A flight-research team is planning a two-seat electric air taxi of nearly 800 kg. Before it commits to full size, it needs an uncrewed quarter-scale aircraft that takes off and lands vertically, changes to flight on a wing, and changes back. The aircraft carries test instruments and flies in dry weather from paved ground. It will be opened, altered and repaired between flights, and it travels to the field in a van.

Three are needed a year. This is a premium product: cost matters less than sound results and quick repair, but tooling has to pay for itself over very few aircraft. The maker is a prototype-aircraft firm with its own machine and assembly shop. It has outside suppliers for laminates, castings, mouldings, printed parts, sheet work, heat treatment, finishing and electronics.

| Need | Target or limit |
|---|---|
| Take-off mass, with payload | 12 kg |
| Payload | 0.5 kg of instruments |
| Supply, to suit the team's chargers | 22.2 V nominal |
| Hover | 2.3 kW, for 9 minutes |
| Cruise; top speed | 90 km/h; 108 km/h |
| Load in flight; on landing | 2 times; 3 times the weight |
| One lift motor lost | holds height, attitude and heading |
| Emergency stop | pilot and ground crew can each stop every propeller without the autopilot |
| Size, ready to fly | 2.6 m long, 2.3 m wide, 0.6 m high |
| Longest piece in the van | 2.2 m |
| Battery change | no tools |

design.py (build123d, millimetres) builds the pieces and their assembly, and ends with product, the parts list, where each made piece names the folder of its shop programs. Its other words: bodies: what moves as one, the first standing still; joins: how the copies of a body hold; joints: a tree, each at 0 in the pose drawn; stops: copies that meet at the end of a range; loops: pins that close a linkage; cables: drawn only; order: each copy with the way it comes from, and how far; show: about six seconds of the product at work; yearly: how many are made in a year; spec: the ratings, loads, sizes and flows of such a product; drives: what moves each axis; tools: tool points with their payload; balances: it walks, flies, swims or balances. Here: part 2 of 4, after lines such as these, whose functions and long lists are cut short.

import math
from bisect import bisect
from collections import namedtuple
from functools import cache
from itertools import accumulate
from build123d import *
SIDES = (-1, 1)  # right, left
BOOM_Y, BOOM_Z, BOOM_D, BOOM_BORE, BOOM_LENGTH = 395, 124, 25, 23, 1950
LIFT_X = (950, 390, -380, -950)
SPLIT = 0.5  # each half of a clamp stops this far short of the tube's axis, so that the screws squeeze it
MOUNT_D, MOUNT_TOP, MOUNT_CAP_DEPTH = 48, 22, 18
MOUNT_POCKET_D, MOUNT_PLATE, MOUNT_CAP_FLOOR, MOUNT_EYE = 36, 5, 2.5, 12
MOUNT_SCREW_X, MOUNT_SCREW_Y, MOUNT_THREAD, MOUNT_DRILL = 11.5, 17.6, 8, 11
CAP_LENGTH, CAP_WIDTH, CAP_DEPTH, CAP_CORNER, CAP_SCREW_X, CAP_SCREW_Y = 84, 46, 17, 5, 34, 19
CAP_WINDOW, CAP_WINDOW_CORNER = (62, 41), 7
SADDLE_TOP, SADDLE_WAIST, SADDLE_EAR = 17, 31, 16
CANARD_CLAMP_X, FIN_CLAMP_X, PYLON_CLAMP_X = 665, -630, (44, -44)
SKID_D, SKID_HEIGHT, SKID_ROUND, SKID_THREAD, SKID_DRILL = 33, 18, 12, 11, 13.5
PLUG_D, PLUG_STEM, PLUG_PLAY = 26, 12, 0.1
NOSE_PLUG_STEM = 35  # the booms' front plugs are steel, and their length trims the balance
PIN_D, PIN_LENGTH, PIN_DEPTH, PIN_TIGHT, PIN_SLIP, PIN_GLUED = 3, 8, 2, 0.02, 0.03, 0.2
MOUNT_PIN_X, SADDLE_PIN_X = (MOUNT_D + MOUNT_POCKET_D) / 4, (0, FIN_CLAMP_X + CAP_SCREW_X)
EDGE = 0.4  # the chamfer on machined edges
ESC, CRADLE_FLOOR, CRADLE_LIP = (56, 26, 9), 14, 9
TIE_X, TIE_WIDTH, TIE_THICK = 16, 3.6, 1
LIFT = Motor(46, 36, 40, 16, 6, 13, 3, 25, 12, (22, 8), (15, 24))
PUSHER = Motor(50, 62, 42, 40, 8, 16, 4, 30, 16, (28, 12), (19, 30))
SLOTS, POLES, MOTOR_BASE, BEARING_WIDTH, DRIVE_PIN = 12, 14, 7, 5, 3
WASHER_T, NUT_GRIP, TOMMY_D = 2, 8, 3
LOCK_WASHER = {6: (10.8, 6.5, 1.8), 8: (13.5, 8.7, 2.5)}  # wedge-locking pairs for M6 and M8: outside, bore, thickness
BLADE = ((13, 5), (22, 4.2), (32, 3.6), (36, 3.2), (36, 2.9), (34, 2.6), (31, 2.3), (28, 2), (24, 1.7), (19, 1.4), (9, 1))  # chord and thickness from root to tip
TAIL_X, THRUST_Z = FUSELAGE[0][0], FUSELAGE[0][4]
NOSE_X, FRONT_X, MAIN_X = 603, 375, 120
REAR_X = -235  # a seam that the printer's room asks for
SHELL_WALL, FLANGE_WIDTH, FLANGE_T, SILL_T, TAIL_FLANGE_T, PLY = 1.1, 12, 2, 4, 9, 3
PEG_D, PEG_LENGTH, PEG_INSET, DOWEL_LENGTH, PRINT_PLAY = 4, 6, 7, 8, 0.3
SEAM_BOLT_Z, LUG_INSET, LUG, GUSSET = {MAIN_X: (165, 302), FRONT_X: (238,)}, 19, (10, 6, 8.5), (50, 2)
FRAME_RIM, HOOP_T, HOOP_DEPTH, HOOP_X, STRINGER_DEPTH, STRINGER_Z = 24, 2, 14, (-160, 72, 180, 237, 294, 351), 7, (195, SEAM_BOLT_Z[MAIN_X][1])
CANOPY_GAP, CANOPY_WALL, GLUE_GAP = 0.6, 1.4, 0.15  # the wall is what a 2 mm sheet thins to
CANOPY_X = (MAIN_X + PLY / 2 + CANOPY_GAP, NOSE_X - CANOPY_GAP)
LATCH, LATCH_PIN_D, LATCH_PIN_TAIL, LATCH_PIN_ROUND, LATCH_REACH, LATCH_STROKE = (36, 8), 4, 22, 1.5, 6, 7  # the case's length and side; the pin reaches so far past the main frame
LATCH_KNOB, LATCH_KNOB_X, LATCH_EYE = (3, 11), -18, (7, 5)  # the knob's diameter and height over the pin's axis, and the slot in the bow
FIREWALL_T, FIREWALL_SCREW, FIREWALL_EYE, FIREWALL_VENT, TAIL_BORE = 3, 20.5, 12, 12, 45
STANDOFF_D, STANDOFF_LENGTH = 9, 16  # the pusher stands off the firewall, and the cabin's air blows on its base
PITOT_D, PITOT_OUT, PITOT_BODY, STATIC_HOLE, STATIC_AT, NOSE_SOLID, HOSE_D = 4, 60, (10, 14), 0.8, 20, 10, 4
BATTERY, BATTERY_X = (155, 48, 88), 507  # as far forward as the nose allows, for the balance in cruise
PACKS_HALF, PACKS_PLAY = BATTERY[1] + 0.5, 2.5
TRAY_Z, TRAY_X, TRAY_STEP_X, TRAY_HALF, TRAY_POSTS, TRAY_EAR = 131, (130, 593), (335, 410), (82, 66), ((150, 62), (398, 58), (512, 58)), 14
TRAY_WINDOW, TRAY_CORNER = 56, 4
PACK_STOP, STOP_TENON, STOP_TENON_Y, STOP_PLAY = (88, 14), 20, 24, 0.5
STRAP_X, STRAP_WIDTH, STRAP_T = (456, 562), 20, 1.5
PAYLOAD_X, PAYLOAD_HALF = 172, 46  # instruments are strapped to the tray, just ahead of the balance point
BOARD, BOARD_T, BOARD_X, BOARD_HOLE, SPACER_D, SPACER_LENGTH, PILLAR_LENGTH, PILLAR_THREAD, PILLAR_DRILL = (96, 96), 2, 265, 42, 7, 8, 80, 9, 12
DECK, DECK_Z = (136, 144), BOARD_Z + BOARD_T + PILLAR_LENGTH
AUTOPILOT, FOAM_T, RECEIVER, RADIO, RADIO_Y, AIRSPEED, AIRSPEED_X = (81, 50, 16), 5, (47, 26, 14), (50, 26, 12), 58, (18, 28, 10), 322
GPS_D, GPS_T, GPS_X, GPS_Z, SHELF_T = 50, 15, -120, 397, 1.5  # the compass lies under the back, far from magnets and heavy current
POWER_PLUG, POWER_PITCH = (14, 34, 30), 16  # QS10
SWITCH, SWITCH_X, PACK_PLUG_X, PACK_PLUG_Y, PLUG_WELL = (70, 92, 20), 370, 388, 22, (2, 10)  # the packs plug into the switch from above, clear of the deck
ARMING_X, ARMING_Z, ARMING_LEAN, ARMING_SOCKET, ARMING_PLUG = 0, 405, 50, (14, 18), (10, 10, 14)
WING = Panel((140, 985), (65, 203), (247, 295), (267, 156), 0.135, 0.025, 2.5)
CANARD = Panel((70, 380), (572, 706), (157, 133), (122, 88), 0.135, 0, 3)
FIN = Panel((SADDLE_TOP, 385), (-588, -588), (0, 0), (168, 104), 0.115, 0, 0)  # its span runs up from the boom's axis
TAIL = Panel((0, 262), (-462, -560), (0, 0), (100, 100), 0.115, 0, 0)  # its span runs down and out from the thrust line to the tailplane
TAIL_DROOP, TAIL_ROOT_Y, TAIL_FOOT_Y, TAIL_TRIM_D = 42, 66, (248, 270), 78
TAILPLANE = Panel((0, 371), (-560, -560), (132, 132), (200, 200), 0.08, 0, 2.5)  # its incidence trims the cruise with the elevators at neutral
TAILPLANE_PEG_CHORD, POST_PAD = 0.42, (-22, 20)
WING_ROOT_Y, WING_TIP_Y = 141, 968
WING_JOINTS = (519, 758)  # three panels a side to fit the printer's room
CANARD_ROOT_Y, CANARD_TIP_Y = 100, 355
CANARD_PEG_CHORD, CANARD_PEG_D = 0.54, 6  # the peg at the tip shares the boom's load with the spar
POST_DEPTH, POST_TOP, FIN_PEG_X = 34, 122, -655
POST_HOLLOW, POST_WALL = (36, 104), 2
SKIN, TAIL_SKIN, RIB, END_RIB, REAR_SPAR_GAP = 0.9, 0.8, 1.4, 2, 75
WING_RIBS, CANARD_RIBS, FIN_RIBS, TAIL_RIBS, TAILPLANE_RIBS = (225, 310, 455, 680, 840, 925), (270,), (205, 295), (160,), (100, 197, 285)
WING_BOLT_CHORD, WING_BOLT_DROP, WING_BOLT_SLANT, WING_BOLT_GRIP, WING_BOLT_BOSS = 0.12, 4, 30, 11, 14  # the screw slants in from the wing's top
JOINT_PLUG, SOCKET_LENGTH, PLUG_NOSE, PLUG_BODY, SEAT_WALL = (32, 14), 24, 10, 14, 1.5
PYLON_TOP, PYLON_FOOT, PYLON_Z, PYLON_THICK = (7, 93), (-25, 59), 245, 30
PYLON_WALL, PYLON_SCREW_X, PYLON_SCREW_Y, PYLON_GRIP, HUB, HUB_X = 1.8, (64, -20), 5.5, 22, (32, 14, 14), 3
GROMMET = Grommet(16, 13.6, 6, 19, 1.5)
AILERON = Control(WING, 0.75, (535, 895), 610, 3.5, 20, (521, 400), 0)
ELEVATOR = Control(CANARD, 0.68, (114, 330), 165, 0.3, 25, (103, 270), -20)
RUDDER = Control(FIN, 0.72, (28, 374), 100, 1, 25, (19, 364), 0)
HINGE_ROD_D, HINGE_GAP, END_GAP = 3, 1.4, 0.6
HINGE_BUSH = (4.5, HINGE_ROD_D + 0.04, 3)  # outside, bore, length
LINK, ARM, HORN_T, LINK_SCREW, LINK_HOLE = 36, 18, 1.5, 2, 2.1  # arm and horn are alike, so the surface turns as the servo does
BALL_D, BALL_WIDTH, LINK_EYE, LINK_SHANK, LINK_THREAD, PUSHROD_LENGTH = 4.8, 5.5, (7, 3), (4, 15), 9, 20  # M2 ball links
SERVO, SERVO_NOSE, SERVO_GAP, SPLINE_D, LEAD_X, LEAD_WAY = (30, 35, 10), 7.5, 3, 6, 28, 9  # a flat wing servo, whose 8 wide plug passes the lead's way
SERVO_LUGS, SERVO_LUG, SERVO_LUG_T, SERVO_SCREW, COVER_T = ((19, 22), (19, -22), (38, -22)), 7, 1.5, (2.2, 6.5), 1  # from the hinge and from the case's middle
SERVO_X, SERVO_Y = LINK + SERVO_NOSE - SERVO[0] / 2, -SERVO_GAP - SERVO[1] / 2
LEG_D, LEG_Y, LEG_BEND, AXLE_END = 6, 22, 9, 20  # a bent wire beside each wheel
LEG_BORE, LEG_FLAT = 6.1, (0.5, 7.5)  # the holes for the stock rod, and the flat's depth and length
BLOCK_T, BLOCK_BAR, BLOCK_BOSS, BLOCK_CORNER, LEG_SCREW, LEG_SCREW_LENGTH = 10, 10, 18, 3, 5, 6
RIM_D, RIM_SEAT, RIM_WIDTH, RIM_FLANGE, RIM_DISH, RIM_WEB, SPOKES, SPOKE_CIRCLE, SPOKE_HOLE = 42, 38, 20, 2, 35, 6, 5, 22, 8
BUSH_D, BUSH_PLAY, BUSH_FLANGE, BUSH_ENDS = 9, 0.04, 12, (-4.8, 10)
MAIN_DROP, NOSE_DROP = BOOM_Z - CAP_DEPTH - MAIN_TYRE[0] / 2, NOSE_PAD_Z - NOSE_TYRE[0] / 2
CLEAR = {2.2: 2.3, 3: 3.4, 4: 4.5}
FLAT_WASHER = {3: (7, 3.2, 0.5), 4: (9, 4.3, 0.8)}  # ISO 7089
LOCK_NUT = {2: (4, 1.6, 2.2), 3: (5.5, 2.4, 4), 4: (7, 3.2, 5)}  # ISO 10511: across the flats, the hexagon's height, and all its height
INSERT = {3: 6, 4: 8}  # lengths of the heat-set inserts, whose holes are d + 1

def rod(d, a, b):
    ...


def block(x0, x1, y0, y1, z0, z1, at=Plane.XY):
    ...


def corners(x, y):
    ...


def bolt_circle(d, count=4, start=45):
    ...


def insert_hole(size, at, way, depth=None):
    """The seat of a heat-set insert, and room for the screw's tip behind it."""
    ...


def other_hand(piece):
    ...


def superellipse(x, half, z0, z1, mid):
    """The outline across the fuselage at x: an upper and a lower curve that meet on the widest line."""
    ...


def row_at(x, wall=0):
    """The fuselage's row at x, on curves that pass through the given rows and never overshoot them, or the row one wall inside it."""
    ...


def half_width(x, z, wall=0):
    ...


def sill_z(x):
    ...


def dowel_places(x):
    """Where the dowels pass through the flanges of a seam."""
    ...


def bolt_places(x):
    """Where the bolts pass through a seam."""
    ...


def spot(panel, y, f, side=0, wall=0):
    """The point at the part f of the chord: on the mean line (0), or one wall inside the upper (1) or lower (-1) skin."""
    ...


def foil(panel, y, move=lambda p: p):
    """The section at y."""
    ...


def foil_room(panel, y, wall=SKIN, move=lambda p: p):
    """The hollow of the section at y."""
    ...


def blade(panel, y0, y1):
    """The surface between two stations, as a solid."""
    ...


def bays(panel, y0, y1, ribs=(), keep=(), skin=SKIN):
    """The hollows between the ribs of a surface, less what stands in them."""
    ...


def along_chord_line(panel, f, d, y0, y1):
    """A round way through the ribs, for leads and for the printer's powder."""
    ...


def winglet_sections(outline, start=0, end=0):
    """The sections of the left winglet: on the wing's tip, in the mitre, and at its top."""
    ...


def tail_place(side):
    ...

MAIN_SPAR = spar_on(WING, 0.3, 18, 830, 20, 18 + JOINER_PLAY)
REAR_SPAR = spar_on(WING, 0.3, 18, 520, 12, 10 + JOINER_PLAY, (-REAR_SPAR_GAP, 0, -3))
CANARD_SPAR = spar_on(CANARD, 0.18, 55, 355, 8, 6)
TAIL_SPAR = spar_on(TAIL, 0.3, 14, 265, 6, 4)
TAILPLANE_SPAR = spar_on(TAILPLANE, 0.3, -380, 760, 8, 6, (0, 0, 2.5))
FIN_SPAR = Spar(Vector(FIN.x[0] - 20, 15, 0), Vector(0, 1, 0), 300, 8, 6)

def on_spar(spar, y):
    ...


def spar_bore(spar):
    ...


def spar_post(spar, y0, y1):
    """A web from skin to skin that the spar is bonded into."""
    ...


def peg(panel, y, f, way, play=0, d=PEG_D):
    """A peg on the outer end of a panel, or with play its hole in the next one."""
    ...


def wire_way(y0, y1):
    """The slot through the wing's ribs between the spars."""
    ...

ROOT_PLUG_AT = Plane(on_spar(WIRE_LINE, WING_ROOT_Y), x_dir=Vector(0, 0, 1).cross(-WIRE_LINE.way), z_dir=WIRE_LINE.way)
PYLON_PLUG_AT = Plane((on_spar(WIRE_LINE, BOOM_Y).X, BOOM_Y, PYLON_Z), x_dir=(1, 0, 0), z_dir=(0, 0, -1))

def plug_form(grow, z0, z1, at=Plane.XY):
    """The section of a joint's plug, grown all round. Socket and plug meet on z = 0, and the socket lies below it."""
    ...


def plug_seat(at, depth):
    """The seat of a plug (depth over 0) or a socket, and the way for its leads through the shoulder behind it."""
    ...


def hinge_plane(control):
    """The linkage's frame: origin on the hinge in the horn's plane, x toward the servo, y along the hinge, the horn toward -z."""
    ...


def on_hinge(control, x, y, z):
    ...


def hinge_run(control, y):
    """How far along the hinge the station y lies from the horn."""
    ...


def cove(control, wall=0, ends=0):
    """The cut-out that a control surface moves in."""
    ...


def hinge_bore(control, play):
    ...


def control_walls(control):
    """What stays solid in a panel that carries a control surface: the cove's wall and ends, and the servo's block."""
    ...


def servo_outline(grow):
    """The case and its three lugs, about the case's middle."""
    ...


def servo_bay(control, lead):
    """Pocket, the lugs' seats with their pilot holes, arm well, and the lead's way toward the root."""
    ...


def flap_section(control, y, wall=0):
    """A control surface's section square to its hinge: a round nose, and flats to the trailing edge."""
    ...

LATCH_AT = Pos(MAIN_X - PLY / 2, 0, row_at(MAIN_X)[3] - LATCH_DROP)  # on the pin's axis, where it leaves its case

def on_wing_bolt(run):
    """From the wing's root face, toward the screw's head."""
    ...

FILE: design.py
def make_canopy_bow():
    """Holds the canopy's rear edge in shape, and takes the latch's pin; its rear face presses the pin back as the canopy swings down."""
    x = CANOPY_X[0] + PLY / 2
    with BuildPart() as p:
        with BuildSketch():
            add(flat_section(x, CANOPY_WALL + GLUE_GAP + 0.1))
            add(flat_section(x, FRAME_RIM), mode=Mode.SUBTRACT)
            with Locations((0, sill_z(CANOPY_X[0]) + GLUE_GAP)):
                Rectangle(400, 300, align=(Align.CENTER, Align.MAX), mode=Mode.SUBTRACT)
            with Locations((0, LATCH_AT.position.Z)):
                SlotOverall(*LATCH_EYE, mode=Mode.SUBTRACT)
        extrude(amount=PLY, dir=(0, 0, 1))
    return p.part


def flat_section(x, wall=0):
    """The hull's section laid flat: the aircraft's y along x, its z along y."""
    return Face(Plane.YZ.offset(x).to_local_coords(superellipse(*row_at(x, wall))))


def seam_holes(x):
    """The holes for a seam's dowels and bolts, laid flat."""
    with BuildSketch() as s:
        for d, places in ((PEG_D + PRINT_PLAY, dowel_places(x)), (CLEAR[3], bolt_places(x) if x in SEAM_BOLT_Z else ())):
            for q in places:
                with Locations((q.Y, q.Z)):
                    Circle(d / 2)
    return s.sketch


def ring_frame(x):
    with BuildPart() as p:
        with BuildSketch():
            add(flat_section(x))
            add(flat_section(x, FRAME_RIM), mode=Mode.SUBTRACT)
            add(seam_holes(x), mode=Mode.SUBTRACT)
        extrude(amount=PLY, dir=(0, 0, 1))
    return p.part


def make_main_frame():
    with BuildPart() as p:
        add(ring_frame(MAIN_X))
        with Locations((0, LATCH_AT.position.Z)):
            Hole(CLEAR[LATCH_PIN_D] / 2)
    return p.part


def make_rear_frame():
    return ring_frame(REAR_X)


def make_front_frame():
    """Open to the canopy; the tray rests on its floor."""
    top = sill_z(FRONT_X + PLY / 2) - 0.3
    with BuildPart() as p:
        with BuildSketch():
            add(flat_section(FRONT_X))
            with Locations((0, top)):
                Rectangle(400, 300, align=(Align.CENTER, Align.MIN), mode=Mode.SUBTRACT)
            wide, narrow = half_width(FRONT_X, top) - FRAME_RIM, TRAY_HALF[1] + 2
            Polygon((-narrow, TRAY_Z), (narrow, TRAY_Z), (wide, TRAY_Z + 60), (wide, top + 1), (-wide, top + 1), (-wide, TRAY_Z + 60), align=None, mode=Mode.SUBTRACT)
            add(seam_holes(FRONT_X), mode=Mode.SUBTRACT)
        extrude(amount=PLY, dir=(0, 0, 1))
    return p.part


def make_firewall():
    with BuildPart() as p:
        with BuildSketch():
            add(flat_section(TAIL_X).moved(Pos(0, -THRUST_Z)))
            Circle(FIREWALL_EYE / 2, mode=Mode.SUBTRACT)
            with Locations(*bolt_circle(PUSHER.circle)):  # the motor's four M4 on a 30 circle
                Circle(CLEAR[4] / 2, mode=Mode.SUBTRACT)
            with Locations(*bolt_circle(PUSHER.circle, start=0)):  # vents
                Circle(FIREWALL_VENT / 2, mode=Mode.SUBTRACT)
            with Locations(*corners(FIREWALL_SCREW, FIREWALL_SCREW)):
                Circle(CLEAR[3] / 2, mode=Mode.SUBTRACT)
        extrude(amount=FIREWALL_T, dir=(0, 0, 1))
    return p.part


def make_standoff():
    with BuildPart() as p:
        Cylinder(STANDOFF_D / 2, STANDOFF_LENGTH, align=(Align.CENTER, Align.CENTER, Align.MIN))
        Hole(CLEAR[4] / 2)
    return p.part


# ---------------------------------------------------------------- in the cabin
STOP_X = [BATTERY_X + end * (BATTERY[0] / 2 + STOP_PLAY + PLY / 2) for end in (-1, 1)]
STACK = [(BOARD_X + x, y) for x, y in corners(BOARD_HOLE, BOARD_HOLE)]


def make_tray():
    """Under the packs it is as wide as they are, and their straps go round it."""
    (x0, x1), (wide, narrow), (first, second), (ear_x, ear_y) = TRAY_X, TRAY_HALF, TRAY_STEP_X, TRAY_POSTS[-1]
    edge = [(x0, wide), (first, wide), (first + 20, narrow), (second, narrow), (second + 25, PACKS_HALF), (x1 - 16, PACKS_HALF), (x1, PACKS_HALF - 6)]
    with BuildPart() as p:
        with BuildSketch() as s:
            Polygon(*((x, -y) for x, y in edge), *edge[::-1], align=None)
            fillet(s.vertices(), TRAY_CORNER)
            with Locations((ear_x, 0)):
                SlotCenterToCenter(2 * ear_y, TRAY_EAR, rotation=90)
            with Locations(*STACK, *((x, side * y) for x, y in TRAY_POSTS for side in SIDES)):
                Circle(CLEAR[3] / 2, mode=Mode.SUBTRACT)
            with Locations(*((PAYLOAD_X, side * PAYLOAD_HALF) for side in SIDES)):
                SlotOverall(STRAP_WIDTH + 6, 4, mode=Mode.SUBTRACT)
            with Locations(*((x, side * STOP_TENON_Y) for x in STOP_X for side in SIDES)):
                Rectangle(PLY + GLUE_GAP, STOP_TENON + PRINT_PLAY, mode=Mode.SUBTRACT)
            with Locations((BOARD_X, 0)):
                RectangleRounded(TRAY_WINDOW, TRAY_WINDOW, 12, mode=Mode.SUBTRACT)
        extrude(amount=PLY)
    return p.part


def make_pack_stop():
    """Stands on two tenons in the tray, so that the packs can't slide and shift the balance."""
    with BuildPart() as p:
        with BuildSketch() as s:
            Rectangle(*PACK_STOP, align=(Align.CENTER, Align.MIN))
            fillet(s.vertices().group_by(Axis.Y)[-1], 5)
            with Locations(*((side * STOP_TENON_Y, 0) for side in SIDES)):
                Rectangle(STOP_TENON, PLY, align=(Align.CENTER, Align.MAX))
        extrude(amount=PLY)
    return p.part


def make_deck():
    with BuildPart() as p:
        with BuildSketch():
            RectangleRounded(*DECK, 8)
            with Locations(*corners(BOARD_HOLE, BOARD_HOLE)):
                Circle(CLEAR[3] / 2, mode=Mode.SUBTRACT)
        extrude(amount=PLY)
    return p.part


def make_power_board():
    with BuildPart() as p:
        with BuildSketch():
            Rectangle(*BOARD)
            with Locations(*corners(BOARD_HOLE, BOARD_HOLE)):
                Circle(1.6, mode=Mode.SUBTRACT)
        extrude(amount=BOARD_T)
    return p.part


def turned(profile):
    """A solid of revolution about z from (radius, z) corners."""
    with BuildPart() as p:
        with BuildSketch(Plane.XZ):
            Polygon(*profile, align=None)
        revolve(axis=Axis.Z)
    return p.part


def tapped_hole(size, pitch, thread, drill, at=Location()):
    """A blind thread along +z with its tap drill and the drill's point."""
    r = (size - pitch) / 2
    return turned([(0, 0), (size / 2, 0), (size / 2, thread), (r, thread), (r, drill), (0, drill + 0.6 * r)]).moved(at)


def make_spacer():
    with BuildPart() as p:
        Cylinder(SPACER_D / 2, SPACER_LENGTH, align=(Align.CENTER, Align.CENTER, Align.MIN))
        Hole(CLEAR[3] / 2)
    return p.part


def make_pillar():
    with BuildPart() as p:
        Cylinder(SPACER_D / 2, PILLAR_LENGTH, align=(Align.CENTER, Align.CENTER, Align.MIN))
        chamfer(p.edges().filter_by(GeomType.CIRCLE), EDGE)
        add([tapped_hole(3, 0.5, PILLAR_THREAD, PILLAR_DRILL, at) for at in (Location(), Pos(0, 0, PILLAR_LENGTH) * Rot(180, 0, 0))], mode=Mode.SUBTRACT)
    return p.part


def make_foam_pad():
    with BuildPart() as p:
        with BuildSketch():
            RectangleRounded(AUTOPILOT[0] - 6, AUTOPILOT[1] - 6, 4)
        extrude(amount=FOAM_T)
    return p.part


@cache
def make_left_wing_root():
    y0, y1 = WING_ROOT_Y, WING_JOINTS[0]
    screws = [Vector(x, BOOM_Y + s * PYLON_SCREW_Y, PYLON_Z) for x in PYLON_SCREW_X for s in SIDES]
    hard_points = [block(on_spar(MAIN_SPAR, BOOM_Y).X - 13, PYLON_SCREW_X[0] + 7, BOOM_Y - 11, BOOM_Y + 11, 0, 500),
                   block(on_spar(REAR_SPAR, BOOM_Y).X - 10, PYLON_SCREW_X[1] + 7, BOOM_Y - 11, BOOM_Y + 11, 0, 500)]
    posts = [spar_post(s, a, b) for s in (MAIN_SPAR, REAR_SPAR) for a, b in ((y0, y0 + 14), (y1 - 12, y1))]
    seats = [plug_form(SEAT_WALL, -6, PLUG_BODY + SEAT_WALL, ROOT_PLUG_AT), plug_form(SEAT_WALL, -12, 0, PYLON_PLUG_AT), rod(WING_BOLT_BOSS, on_wing_bolt(-6), on_wing_bolt(60))]
    with BuildPart() as p:
        add(blade(WING, y0, y1))
        with BuildSketch(Plane((PYLON_TOP[0], BOOM_Y, PYLON_Z))):  # the pylon's pad
            Ellipse(PYLON_TOP[1], PYLON_THICK / 2)
        extrude(amount=14)
        add(bays(WING, y0, y1, WING_RIBS, [*hard_points, *posts, *seats]), mode=Mode.SUBTRACT)
        add([spar_bore(MAIN_SPAR), spar_bore(REAR_SPAR), wire_way(y0 + 30, BOOM_Y - 20), wire_way(BOOM_Y + 20, y1 + 1), along_chord_line(WING, 0.12, 14, y0 + 60, BOOM_Y - 40),
             along_chord_line(WING, 0.12, 14, BOOM_Y + 30, y1 + 2)], mode=Mode.SUBTRACT)
        add([*plug_seat(ROOT_PLUG_AT, PLUG_BODY), plug_form(GLUE_GAP, -SOCKET_LENGTH, 1, PYLON_PLUG_AT)], mode=Mode.SUBTRACT)
        add([rod(CLEAR[4], on_wing_bolt(-5), on_wing_bolt(20)), rod(FLAT_WASHER[4][0] + 1, on_wing_bolt(WING_BOLT_GRIP), on_wing_bolt(70))], mode=Mode.SUBTRACT)
        add([rod(CLEAR[4], q - Vector(0, 0, 1), q + Vector(0, 0, 50)) for q in screws], mode=Mode.SUBTRACT)
        add([rod(8, q + Vector(0, 0, PYLON_GRIP), q + Vector(0, 0, 50)) for q in screws], mode=Mode.SUBTRACT)
    return p.part


@cache
def make_left_wing_middle():
    y0, y1 = WING_JOINTS
    posts = [spar_post(MAIN_SPAR, y0, y0 + 12), spar_post(MAIN_SPAR, y1 - 12, y1), spar_post(REAR_SPAR, y0, y0 + 14)]
    with BuildPart() as p:
        add(blade(WING, y0, y1))
        add(bays(WING, y0, y1, WING_RIBS, [*posts, *control_walls(AILERON)]), mode=Mode.SUBTRACT)
        add([cove(AILERON), hinge_bore(AILERON, 0.2), spar_bore(MAIN_SPAR), spar_bore(REAR_SPAR)], mode=Mode.SUBTRACT)
        add([*servo_bay(AILERON, 34), wire_way(y0 - 1, y0 + 16), along_chord_line(WING, 0.12, 12, y0 - 2, y1 + 2)], mode=Mode.SUBTRACT)
        add(peg(WING, y1, 0.58, MAIN_SPAR.way))
    return p.part


@cache
def make_left_wing_tip():
    y0, y1 = WING_JOINTS[1], WING_TIP_Y
    with BuildPart() as p:
        add(blade(WING, y0, y1))
        add(bays(WING, y0, y1, WING_RIBS, [spar_post(MAIN_SPAR, y0, y0 + 12), spar_post(MAIN_SPAR, 815, 842), cove(AILERON, 1.2, 17)]), mode=Mode.SUBTRACT)
        add([cove(AILERON), hinge_bore(AILERON, 0.2), spar_bore(MAIN_SPAR), along_chord_line(WING, 0.12, 10, y0 - 2, y1 + 2),
             along_chord_line(WING, 0.46, 10, y0 - 2, y1 + 2), peg(WING, y0, 0.58, MAIN_SPAR.way, PRINT_PLAY)], mode=Mode.SUBTRACT)
        add([peg(WING, y1, f, Vector(0, 1, 0)) for f in (0.27, 0.62)])
    return p.part


@cache
def make_left_winglet():
    with BuildPart() as p:
        add(Solid.make_loft(winglet_sections(lambda y, move: foil(WING, y, move)), ruled=True))
        add(Solid.make_loft(winglet_sections(lambda y, move: foil_room(WING, y, 1.9, move), END_RIB, END_RIB), ruled=True), mode=Mode.SUBTRACT)
        add([along_chord_line(WING, 0.46, 10, WING_TIP_Y - 2, WING_TIP_Y + 5), *(peg(WING, WING_TIP_Y, f, Vector(0, 1, 0), PRINT_PLAY) for f in (0.27, 0.62))], mode=Mode.SUBTRACT)
    return p.part


@cache
def make_left_canard():
    y0, y1 = CANARD_ROOT_Y, CANARD_TIP_Y
    with BuildPart() as p:
        add(blade(CANARD, y0, y1))
        add(bays(CANARD, y0, y1, CANARD_RIBS, [spar_post(CANARD_SPAR, y0, y0 + 12), spar_post(CANARD_SPAR, y1 - 12, y1), *control_walls(ELEVATOR)]), mode=Mode.SUBTRACT)
        add([cove(ELEVATOR), hinge_bore(ELEVATOR, 0.2), spar_bore(CANARD_SPAR), peg(CANARD, y0, 0.6, CANARD_SPAR.way, PRINT_PLAY)], mode=Mode.SUBTRACT)
        add([*servo_bay(ELEVATOR, 55), along_chord_line(CANARD, 0.4, 6, CANARD_RIBS[0] - 20, y1 + 4)], mode=Mode.SUBTRACT)
        add(peg(CANARD, y1, CANARD_PEG_CHORD, CANARD_SPAR.way, d=CANARD_PEG_D))
    return p.part


def fin_notch(grow=0):
    """Where the post stands in the fin's leading edge."""
    return block(FIN.x[0] - POST_DEPTH - grow, FIN.x[0] + 10, 0, POST_TOP + grow, -30, 30)


def make_fin():
    y0, y1 = FIN.y
    with BuildPart() as p:
        add(blade(FIN, y0, y1))
        add(bays(FIN, y0, y1, FIN_RIBS, [fin_notch(2.5), spar_post(FIN_SPAR, POST_TOP, POST_TOP + 14), spar_post(FIN_SPAR, 290, 320), *control_walls(RUDDER)], TAIL_SKIN), mode=Mode.SUBTRACT)
        add([fin_notch(0.2), cove(RUDDER), hinge_bore(RUDDER, 0.2), spar_bore(FIN_SPAR), rod(PEG_D + PRINT_PLAY, (FIN_PEG_X, 0, 0), (FIN_PEG_X, y0 + 8, 0))], mode=Mode.SUBTRACT)
        add([*servo_bay(RUDDER, 70), along_chord_line(FIN, 0.44, 6, POST_TOP + 40, 330)], mode=Mode.SUBTRACT)
        add(rod(11, on_hinge(RUDDER, LEAD_X, -74, 0), on_hinge(RUDDER, LEAD_X, -92, 0)), mode=Mode.SUBTRACT)  # the lead's way out at the root
    return p.part


def make_tail_panel():
    """A strut from the tail cone to the tailplane."""
    y0, y1 = TAIL_ROOT_Y, TAIL_FOOT_Y[0]
    with BuildPart() as p:
        add(blade(TAIL, y0, y1))
        add(bays(TAIL, y0, y1, TAIL_RIBS, [spar_post(TAIL_SPAR, y0, y0 + 12), spar_post(TAIL_SPAR, y1 - 12, y1)], TAIL_SKIN), mode=Mode.SUBTRACT)
        add([spar_bore(TAIL_SPAR), along_chord_line(TAIL, 0.55, 4.2, y0 + 20, y1 + 3), peg(TAIL, y0, 0.55, TAIL_SPAR.way, PRINT_PLAY)], mode=Mode.SUBTRACT)
    return p.part


def tailplane_peg(play=0):
    return peg(TAILPLANE, TAILPLANE.y[1], TAILPLANE_PEG_CHORD, Vector(0, -1, 0), play)


@cache
def make_left_tailplane():
    """Half of the surface between the booms, with the foot that its strut stands on."""
    y0, y1 = TAILPLANE.y
    foot = blade(TAIL, *TAIL_FOOT_Y).moved(tail_place(1))
    with BuildPart() as p:
        add([blade(TAILPLANE, y0, y1), foot])
        add(bays(TAILPLANE, y0, y1, TAILPLANE_RIBS, [foot, spar_post(TAILPLANE_SPAR, y0, y0 + 10), spar_post(TAILPLANE_SPAR, y1 - 10, y1)], TAIL_SKIN), mode=Mode.SUBTRACT)
        add([spar_bore(TAILPLANE_SPAR), spar_bore(TAIL_SPAR).moved(tail_place(1)), tailplane_peg(PRINT_PLAY), along_chord_line(TAILPLANE, 0.6, 7, y0 - 1, y1 - 20)], mode=Mode.SUBTRACT)
    return p.part


def make_right_tailplane():
    return other_hand(make_left_tailplane())


def flap(control):
    """A hollow control surface, with a rib for a bush at each end and one that is slit for the horn."""
    (y0, y1), at = control.y, hinge_plane(control)
    s0, s1 = hinge_run(control, y0), hinge_run(control, y1)
    room = Solid.make_loft([flap_section(control, y0 + 4, SKIN), flap_section(control, y1 - 4, SKIN)], ruled=True)
    with BuildPart() as p:
        add(Solid.make_loft([flap_section(control, y0), flap_section(control, y1)], ruled=True))
        add(room.cut(block(-100, 20, -5, 5, -30, 30, at)), mode=Mode.SUBTRACT)
        add([hinge_bore(control, PRINT_PLAY), block(-13, 20, -HORN_T / 2 - 0.1, HORN_T / 2 + 0.1, -30, 30, at)], mode=Mode.SUBTRACT)
        add([rod(HINGE_BUSH[0] + 0.1, *(on_hinge(control, 0, s + run, 0) for run in (-HINGE_BUSH[2], HINGE_BUSH[2]))) for s in (s0, s1)], mode=Mode.SUBTRACT)
        for y, a, b in ((y0, s0 - 1, s0 + 7), (y1, s1 - 7, s1 + 1)):  # ways out for the powder
            back = (spot(control.panel, y, 1) - spot(control.panel, y, control.f))
            centre = spot(control.panel, y, control.f) + (back - at.y_dir * back.dot(at.y_dir)).normalized() * 5.8
            run = hinge_run(control, y)
            add(rod(4.2, centre + at.y_dir * (a - run), centre + at.y_dir * (b - run)), mode=Mode.SUBTRACT)
    return p.part


@cache
def make_left_aileron():
    return flap(AILERON)


@cache
def make_left_elevator():
    return flap(ELEVATOR)


def make_rudder():
    return flap(RUDDER)


def make_right_wing_root():
    return other_hand(make_left_wing_root())


def make_right_wing_middle():
    return other_hand(make_left_wing_middle())


def make_right_wing_tip():
    return other_hand(make_left_wing_tip())


def make_right_winglet():
    return other_hand(make_left_winglet())


def make_right_canard():
    return other_hand(make_left_canard())


def make_right_aileron():
    return other_hand(make_left_aileron())


def make_right_elevator():
    return other_hand(make_left_elevator())


# ---------------------------------------------------------------- linkages
def make_horn():
    """The hinge rod runs through its eye, and its tail is bonded into the surface's slit."""
    with BuildPart() as p:
        with BuildSketch() as s:
            Polygon((3.4, 2), (-12.5, 2), (-12.5, -4), (-3.4, -ARM - 3), (3.4, -ARM - 3), align=None)
            fillet(s.vertices(), 1.5)
            Circle(3.4)
            Circle((HINGE_ROD_D + PRINT_PLAY) / 2, mode=Mode.SUBTRACT)
            with Locations((0, -ARM)):
                Circle(LINK_HOLE / 2, mode=Mode.SUBTRACT)
        extrude(amount=HORN_T / 2, both=True)
    return p.part


def make_servo_cover():
    """Sticks on the servo's case, and shuts its pocket and the wells of its screws."""
    with BuildPart() as p:
        extrude(servo_outline(0), amount=COVER_T)
    return p.part


# ================================================================ on the booms; origin on the tube's axis
def trough(length=400):
    return rod(BOOM_D, (-length / 2, 0, 0), (length / 2, 0, 0))


def saddle(clamps):
    """The upper half of one or two boom clamps; four M3 pass through each cap and its ears, to nuts on top."""
    x0, x1 = min(clamps) - CAP_LENGTH / 2, max(clamps) + CAP_LENGTH / 2
    with BuildPart() as p:
        with BuildSketch(Plane.XY.offset(SPLIT)):
            with Locations(((x0 + x1) / 2, 0)):
                Rectangle(x1 - x0 - 2 * CAP_CORNER, SADDLE_WAIST)
            with Locations(*((x + s * CAP_SCREW_X, 0) for x in clamps for s in SIDES)):
                RectangleRounded(SADDLE_EAR, CAP_WIDTH, CAP_CORNER)
        extrude(amount=SADDLE_TOP - SPLIT)
    return p.part


def saddle_holes(clamps):
    return [trough(), *(rod(CLEAR[3], (at + x, y, 0), (at + x, y, SADDLE_TOP)) for at in clamps for x, y in corners(CAP_SCREW_X, CAP_SCREW_Y))]


PIN_Z = BOOM_D / 2 - PIN_DEPTH


def pin_seat(x):
    return rod(PIN_D + PIN_GLUED, (x, 0, 0), (x, 0, PIN_Z + PIN_LENGTH))


def saddle_relief(x0, x1):
    """A pocket over the tube between the ears, which saves weight."""
    return block(x0, x1, 2 - SADDLE_WAIST / 2, SADDLE_WAIST / 2 - 2, 0, SADDLE_TOP - 2.5)


def pylon_form(wall, z0, z1):
    """The streamlined strut between two heights above the boom's axis."""
    def section(z):
        t = (z - SADDLE_TOP) / (PYLON_Z - BOOM_Z - SADDLE_TOP)
        middle, half = (a + (b - a) * t for a, b in zip(PYLON_FOOT, PYLON_TOP))
        return Wire.make_ellipse(half - 2.5 * wall, PYLON_THICK / 2 - wall, Plane((middle, 0, z)))
    return Solid.make_loft([section(z0), section(z1)], ruled=True)


PYLON_HEIGHT = PYLON_Z - BOOM_Z
HUB_Z = SADDLE_TOP + 3
FRONT_EXIT, EXIT_WAY, REAR_EXIT = Vector(64, 0, 66), Vector(1, 0, -0.6).normalized(), Vector(-84, 0, 28)  # where the boom's cables leave the pylon
EXITS = [(FRONT_EXIT + EXIT_WAY * 3, EXIT_WAY), (REAR_EXIT - Vector(7, 0, 0), Vector(-1, 0, 0))]

def make_pylon():
    with BuildPart() as p:
        add(saddle(PYLON_CLAMP_X))
        add(pylon_form(0, SADDLE_TOP - 1, PYLON_HEIGHT))
        add([rod(GROMMET.lip, at, at - way * 18) for at, way in EXITS])
        hard_points = [block(x - 7, x + 7, -20, 20, PYLON_HEIGHT - 14, PYLON_HEIGHT + 5) for x in PYLON_SCREW_X]
        top = Plane(Pos(0, -BOOM_Y, -BOOM_Z) * Location(PYLON_PLUG_AT))
        seat = [plug_form(SEAT_WALL, 0, PLUG_BODY + SEAT_WALL, top), *(block(x - 1, x + 1, -20, 20, 0, PLUG_BODY, top) for x in (-8, 8))]
        add(pylon_form(PYLON_WALL, HUB_Z, PYLON_HEIGHT + 1).cut(*hard_points, *seat), mode=Mode.SUBTRACT)
        add([*plug_seat(top, PLUG_BODY), pin_seat(0)], mode=Mode.SUBTRACT)
        add([*saddle_holes(PYLON_CLAMP_X), *(saddle_relief(x - 24, x + 24) for x in PYLON_CLAMP_X), *(insert_hole(4, (x, s * PYLON_SCREW_Y, PYLON_HEIGHT), (0, 0, -1)) for x in PYLON_SCREW_X for s in SIDES)], mode=Mode.SUBTRACT)
        add([rod(GROMMET.d, at + way * 10, at - way * 26) for at, way in EXITS], mode=Mode.SUBTRACT)
    return p.part


@cache
def make_left_fin_post():
    """Clamps on the boom, and carries the fin and the tailplane's end."""
    upright, here = Pos(-FIN_CLAMP_X, 0, 0) * Rot(90, 0, 0), Pos(-FIN_CLAMP_X, -BOOM_Y, -BOOM_Z)
    with BuildPart() as p:
        add([saddle([0]), block(*POST_PAD, TAILPLANE.y[1] - BOOM_Y, 0, SPLIT, SADDLE_TOP), tailplane_peg().moved(here)])
        add((blade(FIN, SADDLE_TOP - 1, POST_TOP + 1) & fin_notch()).moved(upright))
        add(rod(PEG_D, (FIN_PEG_X, SADDLE_TOP - 1, 0), (FIN_PEG_X, SADDLE_TOP + PEG_LENGTH, 0)).moved(upright))
        add(Solid.make_loft([foil_room(FIN, y, POST_WALL) for y in POST_HOLLOW], ruled=True).moved(upright), mode=Mode.SUBTRACT)
        add([*saddle_holes([0]), saddle_relief(-20, 10), pin_seat(CAP_SCREW_X), spar_bore(FIN_SPAR).moved(upright), spar_bore(TAILPLANE_SPAR).moved(here)], mode=Mode.SUBTRACT)
    return p.part


def make_right_fin_post():
    return other_hand(make_left_fin_post())


@cache
def make_left_canard_saddle():
    """It carries on the canard's section as far as the boom."""
    at = Pos(CANARD_CLAMP_X, BOOM_Y, BOOM_Z)
    with BuildPart() as p:
        add(blade(CANARD, CANARD_TIP_Y, BOOM_Y - BOOM_D / 2 - 1))
        add(block(-CAP_LENGTH, CAP_LENGTH, -CAP_WIDTH / 2 - 1, 0, -CAP_DEPTH, SPLIT).moved(at), mode=Mode.SUBTRACT)  # room for the cap
        add(saddle([0]).moved(at))
        add([*(h.moved(at) for h in [*saddle_holes([0]), saddle_relief(-24, 10)]), spar_bore(CANARD_SPAR), peg(CANARD, CANARD_TIP_Y, CANARD_PEG_CHORD, CANARD_SPAR.way, PRINT_PLAY, CANARD_PEG_D)], mode=Mode.SUBTRACT)
    return p.part


def make_right_canard_saddle():
    return other_hand(make_left_canard_saddle())


def make_clamp_cap():
    with BuildPart() as p:
        with BuildSketch(Plane.XY.offset(-CAP_DEPTH)):
            RectangleRounded(CAP_LENGTH, CAP_WIDTH, CAP_CORNER)
        extrude(amount=CAP_DEPTH - SPLIT)
        chamfer(p.faces().sort_by(Axis.Z)[0].edges(), EDGE)
        with BuildSketch():
            RectangleRounded(*CAP_WINDOW, CAP_WINDOW_CORNER)
        extrude(amount=-CAP_DEPTH, mode=Mode.SUBTRACT)
        add(trough(), mode=Mode.SUBTRACT)
        with Locations(*corners(CAP_SCREW_X, CAP_SCREW_Y)):
            Hole(CLEAR[3] / 2)
    return p.part


def make_motor_mount():
    with BuildPart() as p:
        with BuildSketch(Plane.XY.offset(SPLIT)):
            Circle(MOUNT_D / 2)
        extrude(amount=MOUNT_TOP - SPLIT)
        chamfer(p.edges().sort_by(Axis.Z)[-1], EDGE)
        with BuildSketch():
            Circle(MOUNT_POCKET_D / 2)
        extrude(amount=MOUNT_TOP - MOUNT_PLATE, mode=Mode.SUBTRACT)
        add(trough(), mode=Mode.SUBTRACT)
        Hole(MOUNT_EYE / 2)
        with Locations(*bolt_circle(LIFT.circle)):  # the motor's four M3 on a 25 circle
            Hole(CLEAR[3] / 2)
        with Locations((-MOUNT_PIN_X, 0)):
            Hole((PIN_D - PIN_TIGHT) / 2)
        add([tapped_hole(3, 0.5, MOUNT_THREAD, MOUNT_DRILL, Pos(x, y, SPLIT)) for x, y in corners(MOUNT_SCREW_X, MOUNT_SCREW_Y)], mode=Mode.SUBTRACT)
    return p.part


def make_mount_cap():
    with BuildPart() as p:
        with BuildSketch(Plane.XY.offset(-MOUNT_CAP_DEPTH)):
            Circle(MOUNT_D / 2)
        extrude(amount=MOUNT_CAP_DEPTH - SPLIT)
        chamfer(p.edges().sort_by(Axis.Z)[0], EDGE)
        with BuildSketch(Plane.XY.offset(MOUNT_CAP_FLOOR - MOUNT_CAP_DEPTH)):
            Circle(MOUNT_POCKET_D / 2)
        extrude(amount=MOUNT_CAP_DEPTH, mode=Mode.SUBTRACT)
        add(trough(), mode=Mode.SUBTRACT)
        Hole(CLEAR[4] / 2)  # takes the skid's screw at the boom's ends, and drains the others
        with Locations(*corners(MOUNT_SCREW_X, MOUNT_SCREW_Y)):
            Hole(CLEAR[3] / 2)
    return p.part


def make_skid():
    with BuildPart() as p:
        Cylinder(SKID_D / 2, SKID_HEIGHT, align=(Align.CENTER, Align.CENTER, Align.MIN))
        fillet(p.edges().sort_by(Axis.Z)[-1], SKID_ROUND)
        add(tapped_hole(4, 0.7, SKID_THREAD, SKID_DRILL), mode=Mode.SUBTRACT)
    return p.part


def boom_plug(long):
    stem = (BOOM_BORE - PLUG_PLAY) / 2
    with BuildPart() as p:
        with BuildSketch(Plane.XZ):
            with BuildLine():
                Polyline((0, PLUG_D / 2), (0, -long), (stem - 1, -long), (stem, 1 - long), (stem, 0), (PLUG_D / 2, 0))
                CenterArc((0, 0), PLUG_D / 2, 0, 90)
            make_face()
        revolve(axis=Axis.Z)
    return p.part


def make_boom_plug():
    return boom_plug(PLUG_STEM)


def make_nose_plug():
    return boom_plug(NOSE_PLUG_STEM)


def make_cradle():
    """Seats a flat controller on the round tube."""
    with BuildPart() as p:
        with BuildSketch(Plane.XY.offset(CRADLE_LIP)):
            RectangleRounded(ESC[0] - 8, ESC[1] - 4, 2)
        extrude(amount=CRADLE_FLOOR - CRADLE_LIP)
        add(trough(), mode=Mode.SUBTRACT)
    return p.part


def prop_washer(motor):
    """The motor's drive pins key it, so that the lock washer has a seat that can't turn."""
    with BuildPart() as p:
        Cylinder(motor.hub[0] / 2 - 1, WASHER_T, align=(Align.CENTER, Align.CENTER, Align.MIN))
        chamfer(p.edges().sort_by(Axis.Z)[-1], EDGE)
        Hole((motor.shaft + 0.2) / 2)
        with Locations(*((s * motor.pins / 2, 0) for s in SIDES)):
            Hole((DRIVE_PIN + 0.2) / 2)
    return p.part


def spinner_shape(motor):
    """Radius, height, where the ogive starts, and the radius of the flat at its tip."""
    return motor.nut[0] / 2, motor.nut[1], motor.nut[1] / 2, 1.5


def ogive_radius(motor):
    r, high, start, tip = spinner_shape(motor)
    return ((high - start) ** 2 + (r - tip) ** 2) / (2 * (r - tip))


THREAD_PITCH = {6: 1, 8: 1.25}
NUT_THREAD, NUT_DRILL, TOMMY_Z = NUT_GRIP + 2, {6: 12.5, 8: 13.5}, {6: 17, 8: 20}


def spinner_nut(motor):
    """A bullet nut, tightened with a tommy bar."""
    r, high, start, tip = spinner_shape(motor)
    with BuildPart() as p:
        with BuildSketch(Plane.XZ):
            with BuildLine():
                Polyline((tip, high), (0, high), (0, 0), (r, 0), (r, start))
                RadiusArc((r, start), (tip, high), -ogive_radius(motor))
            make_face()
        revolve(axis=Axis.Z)
        add(tapped_hole(motor.shaft, THREAD_PITCH[motor.shaft], NUT_THREAD, NUT_DRILL[motor.shaft]), mode=Mode.SUBTRACT)
        add(rod(TOMMY_D, (-r - 1, 0, TOMMY_Z[motor.shaft]), (r + 1, 0, TOMMY_Z[motor.shaft])), mode=Mode.SUBTRACT)
    return p.part


def make_rotor_washer():
    return prop_washer(LIFT)


def make_pusher_washer():
    return prop_washer(PUSHER)


def make_rotor_spinner():
    return spinner_nut(LIFT)


def make_pusher_spinner():
    return spinner_nut(PUSHER)


# ================================================================ landing gear
def make_gear_block():
    """Lies under a clamp cap or in the nose's well on four screws, and holds a leg by a set screw."""
    with BuildPart() as p:
        with BuildSketch() as s:
            with Locations((0, CAP_SCREW_Y)):
                SlotCenterToCenter(2 * CAP_SCREW_X, BLOCK_BAR)
            with Locations((-CAP_SCREW_X, 0), (CAP_SCREW_X, 0)):
                SlotCenterToCenter(2 * CAP_SCREW_Y, BLOCK_BAR, rotation=90)
            with Locations((0, LEG_Y)):
                Circle(BLOCK_BOSS / 2)
            fillet([v for v in s.vertices() if BLOCK_BOSS / 4 < abs(v.X) < CAP_SCREW_X - 1 and v.Y > 0], BLOCK_CORNER)
        extrude(amount=-BLOCK_T)
        with Locations(*corners(CAP_SCREW_X, CAP_SCREW_Y)):
            Hole(CLEAR[3] / 2)
        with Locations((0, LEG_Y)):
            Hole(LEG_BORE / 2)
        add(rod(LEG_SCREW, (0, LEG_Y, -BLOCK_T / 2), (0, LEG_Y + BLOCK_BOSS, -BLOCK_T / 2)), mode=Mode.SUBTRACT)
    return p.part


def gear_leg(drop):
    """Leg and axle in one; the set screw bears on a flat, whose shoulder also takes the landing."""
    deep, long = LEG_FLAT
    with BuildPart() as p:
        with BuildLine(Plane.YZ) as path:
            FilletPolyline((LEG_Y, 0), (LEG_Y, -drop), (-AXLE_END, -drop), radius=LEG_BEND)
        with BuildSketch():
            with Locations((0, LEG_Y)):
                Circle(LEG_D / 2)
        sweep(path=path.line)
        add(block(-LEG_D, LEG_D, LEG_Y + LEG_D / 2 - deep, LEG_Y + LEG_D, -long, 1), mode=Mode.SUBTRACT)
    return p.part


def make_main_leg():
    return gear_leg(MAIN_DROP)


def make_nose_leg():
    return gear_leg(NOSE_DROP)


def make_wheel_hub():
    edge, web = RIM_WIDTH / 2, RIM_WEB / 2
    half = [(BUSH_D / 2, web), (RIM_DISH / 2, web), (RIM_DISH / 2, edge), (RIM_D / 2, edge), (RIM_D / 2, edge - RIM_FLANGE), (RIM_SEAT / 2, edge - RIM_FLANGE)]
    with BuildPart() as p:
        add(turned([*half, *((r, -z) for r, z in half[::-1])]))
        with Locations(*bolt_circle(SPOKE_CIRCLE, SPOKES, 90)):
            Hole(SPOKE_HOLE / 2)
    return p.part


def make_wheel_bush():
    """Bonded into the hub up to its flange; it runs on the axle between two collars."""
    bore, seat, (inner, outer), web = LEG_BORE / 2, (BUSH_D - BUSH_PLAY) / 2, BUSH_ENDS, RIM_WEB / 2
    return turned([(bore, inner), (BUSH_FLANGE / 2, inner), (BUSH_FLANGE / 2, -web), (seat, -web), (seat, outer - EDGE), (seat - EDGE, outer), (bore, outer)])


# ================================================================ bought pieces
def tube(d, bore, length):
    with BuildPart() as p:
        Cylinder(d / 2, length, align=(Align.CENTER, Align.CENTER, Align.MIN))
        if bore:
            Hole(bore / 2)
    return p.part


def boom(side):
    """A stock tube, drilled in a jig for the pins."""
    pins = [*(lift_place(x, side) * Pos(-MOUNT_PIN_X, 0, 0) for x in LIFT_X), *(on_boom(x, side) for x in SADDLE_PIN_X)]
    with BuildPart() as p:
        Cylinder(BOOM_D / 2, BOOM_LENGTH, rotation=(0, 90, 0))
        Cylinder(BOOM_BORE / 2, BOOM_LENGTH, rotation=(0, 90, 0), mode=Mode.SUBTRACT)
        add([rod(PIN_D + PIN_SLIP, (0, 0, 0), (0, 0, BOOM_D)).moved(on_boom(0, side).inverse() * at) for at in pins], mode=Mode.SUBTRACT)
    return p.part


def case(size, corner=2):
    with BuildPart() as p:
        with BuildSketch():
            RectangleRounded(size[0], size[1], corner)
        extrude(amount=size[2])
        chamfer(p.faces().sort_by(Axis.Z)[-1].edges(), 1)
    return p.part


def tyre(d, width):
    """A round tread on a bead that sits between the hub's flanges."""
    bead, centre = RIM_WIDTH / 2 - RIM_FLANGE, (d - width) / 2
    with BuildPart() as p:
        with BuildSketch(Plane.XZ):
            with BuildLine():
                side = [(RIM_SEAT / 2, bead), (RIM_D / 2 + 0.2, bead), (RIM_D / 2 + 0.2, RIM_WIDTH / 2), (centre, width / 2)]
                Polyline(*((r, -z) for r, z in side[::-1]), *side)
                ThreePointArc((centre, width / 2), (d / 2, 0), (centre, -width / 2))
            make_face()
        revolve(axis=Axis.Z)
    return p.part


def stack_span(motor):
    top = motor.length - 6
    return top - motor.stack, top


def bearing_heights(motor):
    return 3, motor.length - 4 - BEARING_WIDTH


def motor_teeth(motor):
    with BuildSketch(Plane.XY.offset(stack_span(motor)[0])) as s:
        Circle(motor.stator / 2)
        Circle(motor.stator / 2 - 1.4, mode=Mode.SUBTRACT)
        with PolarLocations(motor.stator / 2, SLOTS, 180 / SLOTS):
            Rectangle(5, 1.8, mode=Mode.SUBTRACT)
        with PolarLocations(0, SLOTS):
            Rectangle(motor.stator / 2 - 0.7, 2.8, align=(Align.MIN, Align.CENTER))
    return s.sketch


def motor_stator(motor):
    """Base, bearing tube and the twelve-tooth lamination stack."""
    teeth, (low, high) = motor_teeth(motor), bearing_heights(motor)
    with BuildPart() as p:
        Cylinder(motor.d / 2, MOTOR_BASE, align=(Align.CENTER, Align.CENTER, Align.MIN))
        chamfer(p.edges().sort_by(Axis.Z)[0], 1)
        Cylinder(motor.bearing / 2 + 2.5, high + BEARING_WIDTH, align=(Align.CENTER, Align.CENTER, Align.MIN))
        extrude(teeth, amount=motor.stack)
        add([rod(motor.bearing - 2, (0, 0, 0), (0, 0, motor.length)), rod(motor.bearing, (0, 0, 0), (0, 0, low + BEARING_WIDTH)), rod(motor.bearing, (0, 0, high), (0, 0, motor.length)),
             *(rod(motor.screw, (x, y, 0), (x, y, MOTOR_BASE)) for x, y in bolt_circle(motor.circle))], mode=Mode.SUBTRACT)
    return p.part


def motor_winding(motor):
    teeth, (z0, z1), inner = motor_teeth(motor), stack_span(motor), motor.bearing / 2 + 2.5
    with BuildPart() as p:
        with BuildSketch(Plane.XY.offset(z0 - 2)):
            with PolarLocations(0, SLOTS):
                Rectangle(motor.stator / 2 - 2, motor.stator / 5.5, align=(Align.MIN, Align.CENTER))
            Circle(inner + 0.3, mode=Mode.SUBTRACT)
        extrude(amount=motor.stack + 4)
        extrude(teeth, amount=z1 - z0, mode=Mode.SUBTRACT)
    return p.part


def seats_on_shaft(motor):
    """The heights at which propeller, washer, lock washer and spinner stand."""
    return list(accumulate((motor.length, motor.hub[1], WASHER_T, LOCK_WASHER[motor.shaft][2])))


def shaft_end(motor):
    return seats_on_shaft(motor)[-1] + NUT_GRIP


def motor_bell(motor):
    """Can with its magnets, vented top, shaft with its collar, and two pins that drive the propeller and its washer."""
    (z0, z1), top = stack_span(motor), motor.length - 3.5
    with BuildPart() as p:
        with BuildSketch(Plane.XY.offset(MOTOR_BASE + 0.6)):
            Circle(motor.d / 2)
        extrude(amount=motor.length - MOTOR_BASE - 0.6)
        chamfer(p.edges().sort_by(Axis.Z)[-1], 2.5)
        add(rod(motor.d - 3, (0, 0, 0), (0, 0, top)), mode=Mode.SUBTRACT)
        with BuildSketch(Plane.XY.offset(z0)):
            with PolarLocations(motor.stator / 2 + 0.4, POLES):
                Rectangle((motor.d - motor.stator) / 2 - 1.4, motor.stator / 6, align=(Align.MIN, Align.CENTER))
        extrude(amount=z1 - z0)
        add([rod(motor.d / 7.5, (x, y, top), (x, y, motor.length)) for x, y in bolt_circle(motor.d * 0.69, 7, 0)], mode=Mode.SUBTRACT)
        add([rod(motor.shaft, (0, 0, 1), (0, 0, shaft_end(motor))), rod(motor.shaft + 2, (0, 0, 1), (0, 0, bearing_heights(motor)[0])),
             rod(motor.shaft + 2, (0, 0, motor.length - 4), (0, 0, top)),
             *(rod(DRIVE_PIN, (s * motor.pins / 2, 0, top), (s * motor.pins / 2, 0, seats_on_shaft(motor)[2] - 0.5)) for s in SIDES)])
    return p.part


def propeller(motor, d, pitch, hand):
    """Two blades of even pitch; hand 1 turns anticlockwise about +z and thrusts along it."""
    hub_d, hub_t = motor.hub
    sections = []
    for k, (wide, thick) in enumerate(BLADE):
        part = 0.05 + 0.95 * k / (len(BLADE) - 1)
        angle = math.atan(pitch / (math.pi * d * max(part, 0.3))) * min(part / 0.3, 1)
        at = Plane((part * d / 2, 0, hub_t / 2), x_dir=(0, math.cos(angle), hand * math.sin(angle)), z_dir=(1, 0, 0))
        nose, top, tail, bottom = (at.from_local_coords(q) for q in ((wide / 2, 0), (0, thick / 2), (-wide / 2, 0), (0, -thick / 2)))
        sections.append(Wire([Edge.make_three_point_arc(nose, top, tail), Edge.make_three_point_arc(tail, bottom, nose)]))
    blade = Solid.make_loft(sections)
    with BuildPart() as p:
        Cylinder(hub_d / 2, hub_t, align=(Align.CENTER, Align.CENTER, Align.MIN))
        add([blade, blade.rotate(Axis.Z, 180)])
        Hole(motor.shaft / 2 + 0.02)
        with Locations(*((s * motor.pins / 2, 0) for s in SIDES)):
            Hole(DRIVE_PIN / 2 + 0.02)
    return p.part


def servo_case():
    with BuildPart() as p:
        with Locations((SERVO_X - LINK, SERVO_Y, 0)):
            Box(*SERVO)
        chamfer(p.edges().filter_by(Axis.Y), 0.8)
        extrude(servo_outline(0).moved(Pos(SERVO_X - LINK, SERVO_Y)), amount=SERVO_LUG_T / 2, both=True)
        with Locations(*((x - LINK, SERVO_Y + y) for x, y in SERVO_LUGS)):
            Hole(CLEAR[2.2] / 2)
        add(rod(SPLINE_D + 0.1, (0, 0, 0), (0, -SERVO_GAP - 5, 0)), mode=Mode.SUBTRACT)
    return p.part


def servo_arm():
    with BuildPart() as p:
        with BuildSketch(Plane.XZ):
            Circle(4)
            Polygon((-4, 0), (-2.8, -ARM), (2.8, -ARM), (4, 0), align=None)
            with Locations((0, -ARM)):
                Circle(2.8)
                Circle(LINK_HOLE / 2, mode=Mode.SUBTRACT)
        extrude(amount=HORN_T / 2, both=True)
        add([rod(SPLINE_D, (0, 0, 0), (0, -SERVO_GAP - 4.9, 0)), rod(7.5, (0, 0, 0), (0, 0.1 - SERVO_GAP, 0))])
    return p.part


def link_ball():
    """Its screw passes along z."""
    with BuildPart() as p:
        Sphere(BALL_D / 2)
        Cylinder(LINK_SCREW / 2 + 0.7, BALL_WIDTH)
        Hole(LINK_HOLE / 2)
    return p.part


def ball_link():
    """The socket round the ball, with the pushrod's thread along x."""
    d, long = LINK_SHANK
    with BuildPart() as p:
        Cylinder(LINK_EYE[0] / 2, LINK_EYE[1])
        add(rod(d, (BALL_D / 2 + 0.5, 0, 0), (long, 0, 0)))
        Sphere(BALL_D / 2 + 0.02, mode=Mode.SUBTRACT)
        add(rod(LINK_SCREW, (long - LINK_THREAD, 0, 0), (long, 0, 0)), mode=Mode.SUBTRACT)
    return p.part


def band(outline, thick, width):
    """A strap or tie round an outline in the y-z plane."""
    with BuildPart() as p:
        with BuildSketch(Plane.YZ):
            add(outline)
            offset(amount=thick)
            add(outline, mode=Mode.SUBTRACT)
        extrude(amount=width / 2, both=True)
    return p.part


def battery_strap():
    with BuildSketch() as s:
        Rectangle(2 * PACKS_HALF, BATTERY[2] + PLY, align=(Align.CENTER, Align.MIN))
    return band(s.sketch, STRAP_T, STRAP_WIDTH)


def cable_tie():
    with BuildSketch() as s:
        Circle(BOOM_D / 2)
        Polygon((-BOOM_D / 2, 0), (BOOM_D / 2, 0), (ESC[1] / 2, CRADLE_FLOOR), (ESC[1] / 2, CRADLE_FLOOR + ESC[2]), (-ESC[1] / 2, CRADLE_FLOOR + ESC[2]), (-ESC[1] / 2, CRADLE_FLOOR), align=None)
    return band(s.sketch, TIE_THICK, TIE_WIDTH)


def grommet(g):
    return turned([(g.bore / 2, -g.length), (g.d / 2, -g.length), (g.d / 2, 0), (g.lip / 2, 0), (g.lip / 2, g.lip_t), (g.bore / 2, g.lip_t)])


def gps():
    with BuildPart() as p:
        Cylinder(GPS_D / 2, GPS_T, align=(Align.CENTER, Align.CENTER, Align.MIN))
        fillet(p.edges().sort_by(Axis.Z)[-1], 5)
    return p.part


def pitot():
    """Pitot-static probe along z: its body seats inside the nose, and takes the two hoses."""
    (d, long), tip = PITOT_BODY, NOSE_SOLID + PITOT_OUT
    with BuildPart() as p:
        add(turned([(0, -long), (d / 2, -long), (d / 2, 0), (PITOT_D / 2, 0), (PITOT_D / 2, tip - 3), (1, tip), (0.7, tip), (0.7, tip - 10), (0, tip - 10)]))
        add([rod(STATIC_HOLE, (x / 2, y / 2, tip - STATIC_AT), (x * 2, y * 2, tip - STATIC_AT)) for x, y in bolt_circle(PITOT_D)], mode=Mode.SUBTRACT)
    return p.part


def arming_socket():
    (d, long), (nose_d, nose, _) = ARMING_SOCKET, ARMING_PLUG
    return turned([(0, -long), (d / 2, -long), (d / 2, 0), (nose_d / 2, 0), (nose_d / 2, -nose), (0, -nose)])


def arming_plug():
    """With it pulled, the battery switch is open and no propeller can turn."""
    (d, nose, grip), r = ARMING_PLUG, ARMING_SOCKET[0] / 2
    return turned([(0, -nose), (d / 2, -nose), (d / 2, 0), (d / 2, grip - 4), (r, grip - 3), (r, grip), (0, grip)])


def latch_case():
    """The pin leaves it along x; the ends of the knob's slot stop the pin both ways."""
    (long, side), knob_d = LATCH, LATCH_KNOB[0]
    with BuildPart() as p:
        Box(long, side, side, align=(Align.MAX, Align.CENTER, Align.CENTER))
        add(rod(LATCH_PIN_D + 0.1, (0, 0, 0), (1 - long, 0, 0)), mode=Mode.SUBTRACT)
        with Locations((LATCH_KNOB_X - LATCH_STROKE / 2, 0)):
            Box(LATCH_STROKE + knob_d, knob_d + 0.2, side, align=(Align.CENTER, Align.CENTER, Align.MIN), mode=Mode.SUBTRACT)
    return p.part


def latch_pin():
    """Round-nosed; the spring in the case keeps it out, and its knob draws it back."""
    knob_d, knob_high = LATCH_KNOB
    with BuildPart() as p:
        add([rod(LATCH_PIN_D, (-LATCH_PIN_TAIL, 0, 0), (PLY + LATCH_REACH, 0, 0)), rod(knob_d, (LATCH_KNOB_X, 0, 0), (LATCH_KNOB_X, 0, knob_high))])
        fillet(p.edges().sort_by(Axis.X)[-1], LATCH_PIN_ROUND)
        chamfer(p.edges().sort_by(Axis.Z)[-1], EDGE)
    return p.part


def battery_switch():
    wall, deep = PLUG_WELL
    with BuildPart() as p:
        add(case(SWITCH))
        with BuildSketch(Plane.XY.offset(SWITCH[2])):
            with Locations(*((PACK_PLUG_X - SWITCH_X, s * PACK_PLUG_Y) for s in SIDES)):
                RectangleRounded(POWER_PLUG[0] + 2 * wall, POWER_PLUG[1] + 2 * wall, 2 + wall)
                RectangleRounded(*POWER_PLUG[:2], 2, mode=Mode.SUBTRACT)
        extrude(amount=deep)
    return p.part


def joint_socket():
    with BuildPart() as p:
        add(plug_form(0, -SOCKET_LENGTH, 0))
        add(plug_form(-SEAT_WALL, -PLUG_NOSE - 0.5, 0), mode=Mode.SUBTRACT)
    return p.part


def joint_plug():
    with BuildPart() as p:
        add([plug_form(0, 0, PLUG_BODY), plug_form(-SEAT_WALL - 0.1, -PLUG_NOSE, 0)])
        chamfer(p.faces().sort_by(Axis.Z)[0].edges(), 1)
    return p.part


def dowel_pin(d, length):
    with BuildPart() as p:
        Cylinder(d / 2, length, align=(Align.CENTER, Align.CENTER, Align.MIN))
        chamfer(p.edges().filter_by(GeomType.CIRCLE), d / 10)
    return p.part


def lock_nut(size):
    flats, hexagon, high = LOCK_NUT[size]
    with BuildPart() as p:
        with BuildSketch():
            RegularPolygon(flats / 2, 6, major_radius=False)
        extrude(amount=hexagon)
        with Locations((0, 0, hexagon)):
            Cone(0.475 * flats, 0.4 * flats, high - hexagon, align=(Align.CENTER, Align.CENTER, Align.MIN))
        Hole(size / 2)
    return p.part


def socket_screw(d, length, button=False):
    head, high, key = ({3: (5.7, 1.65, 2), 4: (7.6, 2.2, 2.5)} if button else {2: (3.8, 2, 1.5), 3: (5.5, 3, 2.5), 4: (7, 4, 3)})[d]
    crown = [(head / 2, 0.15 * high), (0.45 * head, 0.45 * high), (0.25 * head, high)] if button else [(head / 2, 0.9 * high), (0.45 * head, high)]
    with BuildPart() as p:
        add(turned([(0, -length), (0.39 * d, -length), (d / 2, 0.12 * d - length), (d / 2, 0), (head / 2, 0), *crown, (0, high)]))
        with BuildSketch(Plane.XY.offset(high)):
            RegularPolygon(key / 2, 6, major_radius=False)
        extrude(amount=-0.55 * high, mode=Mode.SUBTRACT)
    return p.part


def tapping_screw(d, length):
    return turned([(0, -length), (0.2, -length), (d / 2, 0.8 * d - length), (d / 2, 0), (2.1, 0), (2.1, 1), (1.4, 1.8), (0, 1.8)])


def threaded_insert(size):
    return turned([(size / 2, 0), (size / 2 + 0.5, 0), (size / 2 + 0.5, -INSERT[size]), (size / 2, -INSERT[size])])


def set_screw(d, length):
    with BuildPart() as p:
        add(turned([(0, -length), (0.38 * d, -length), (d / 2, 0.12 * d - length), (d / 2, 0), (0, 0)]))
        with BuildSketch():
            RegularPolygon(d / 4, 6, major_radius=False)
        extrude(amount=-0.4 * length, mode=Mode.SUBTRACT)
    return p.part
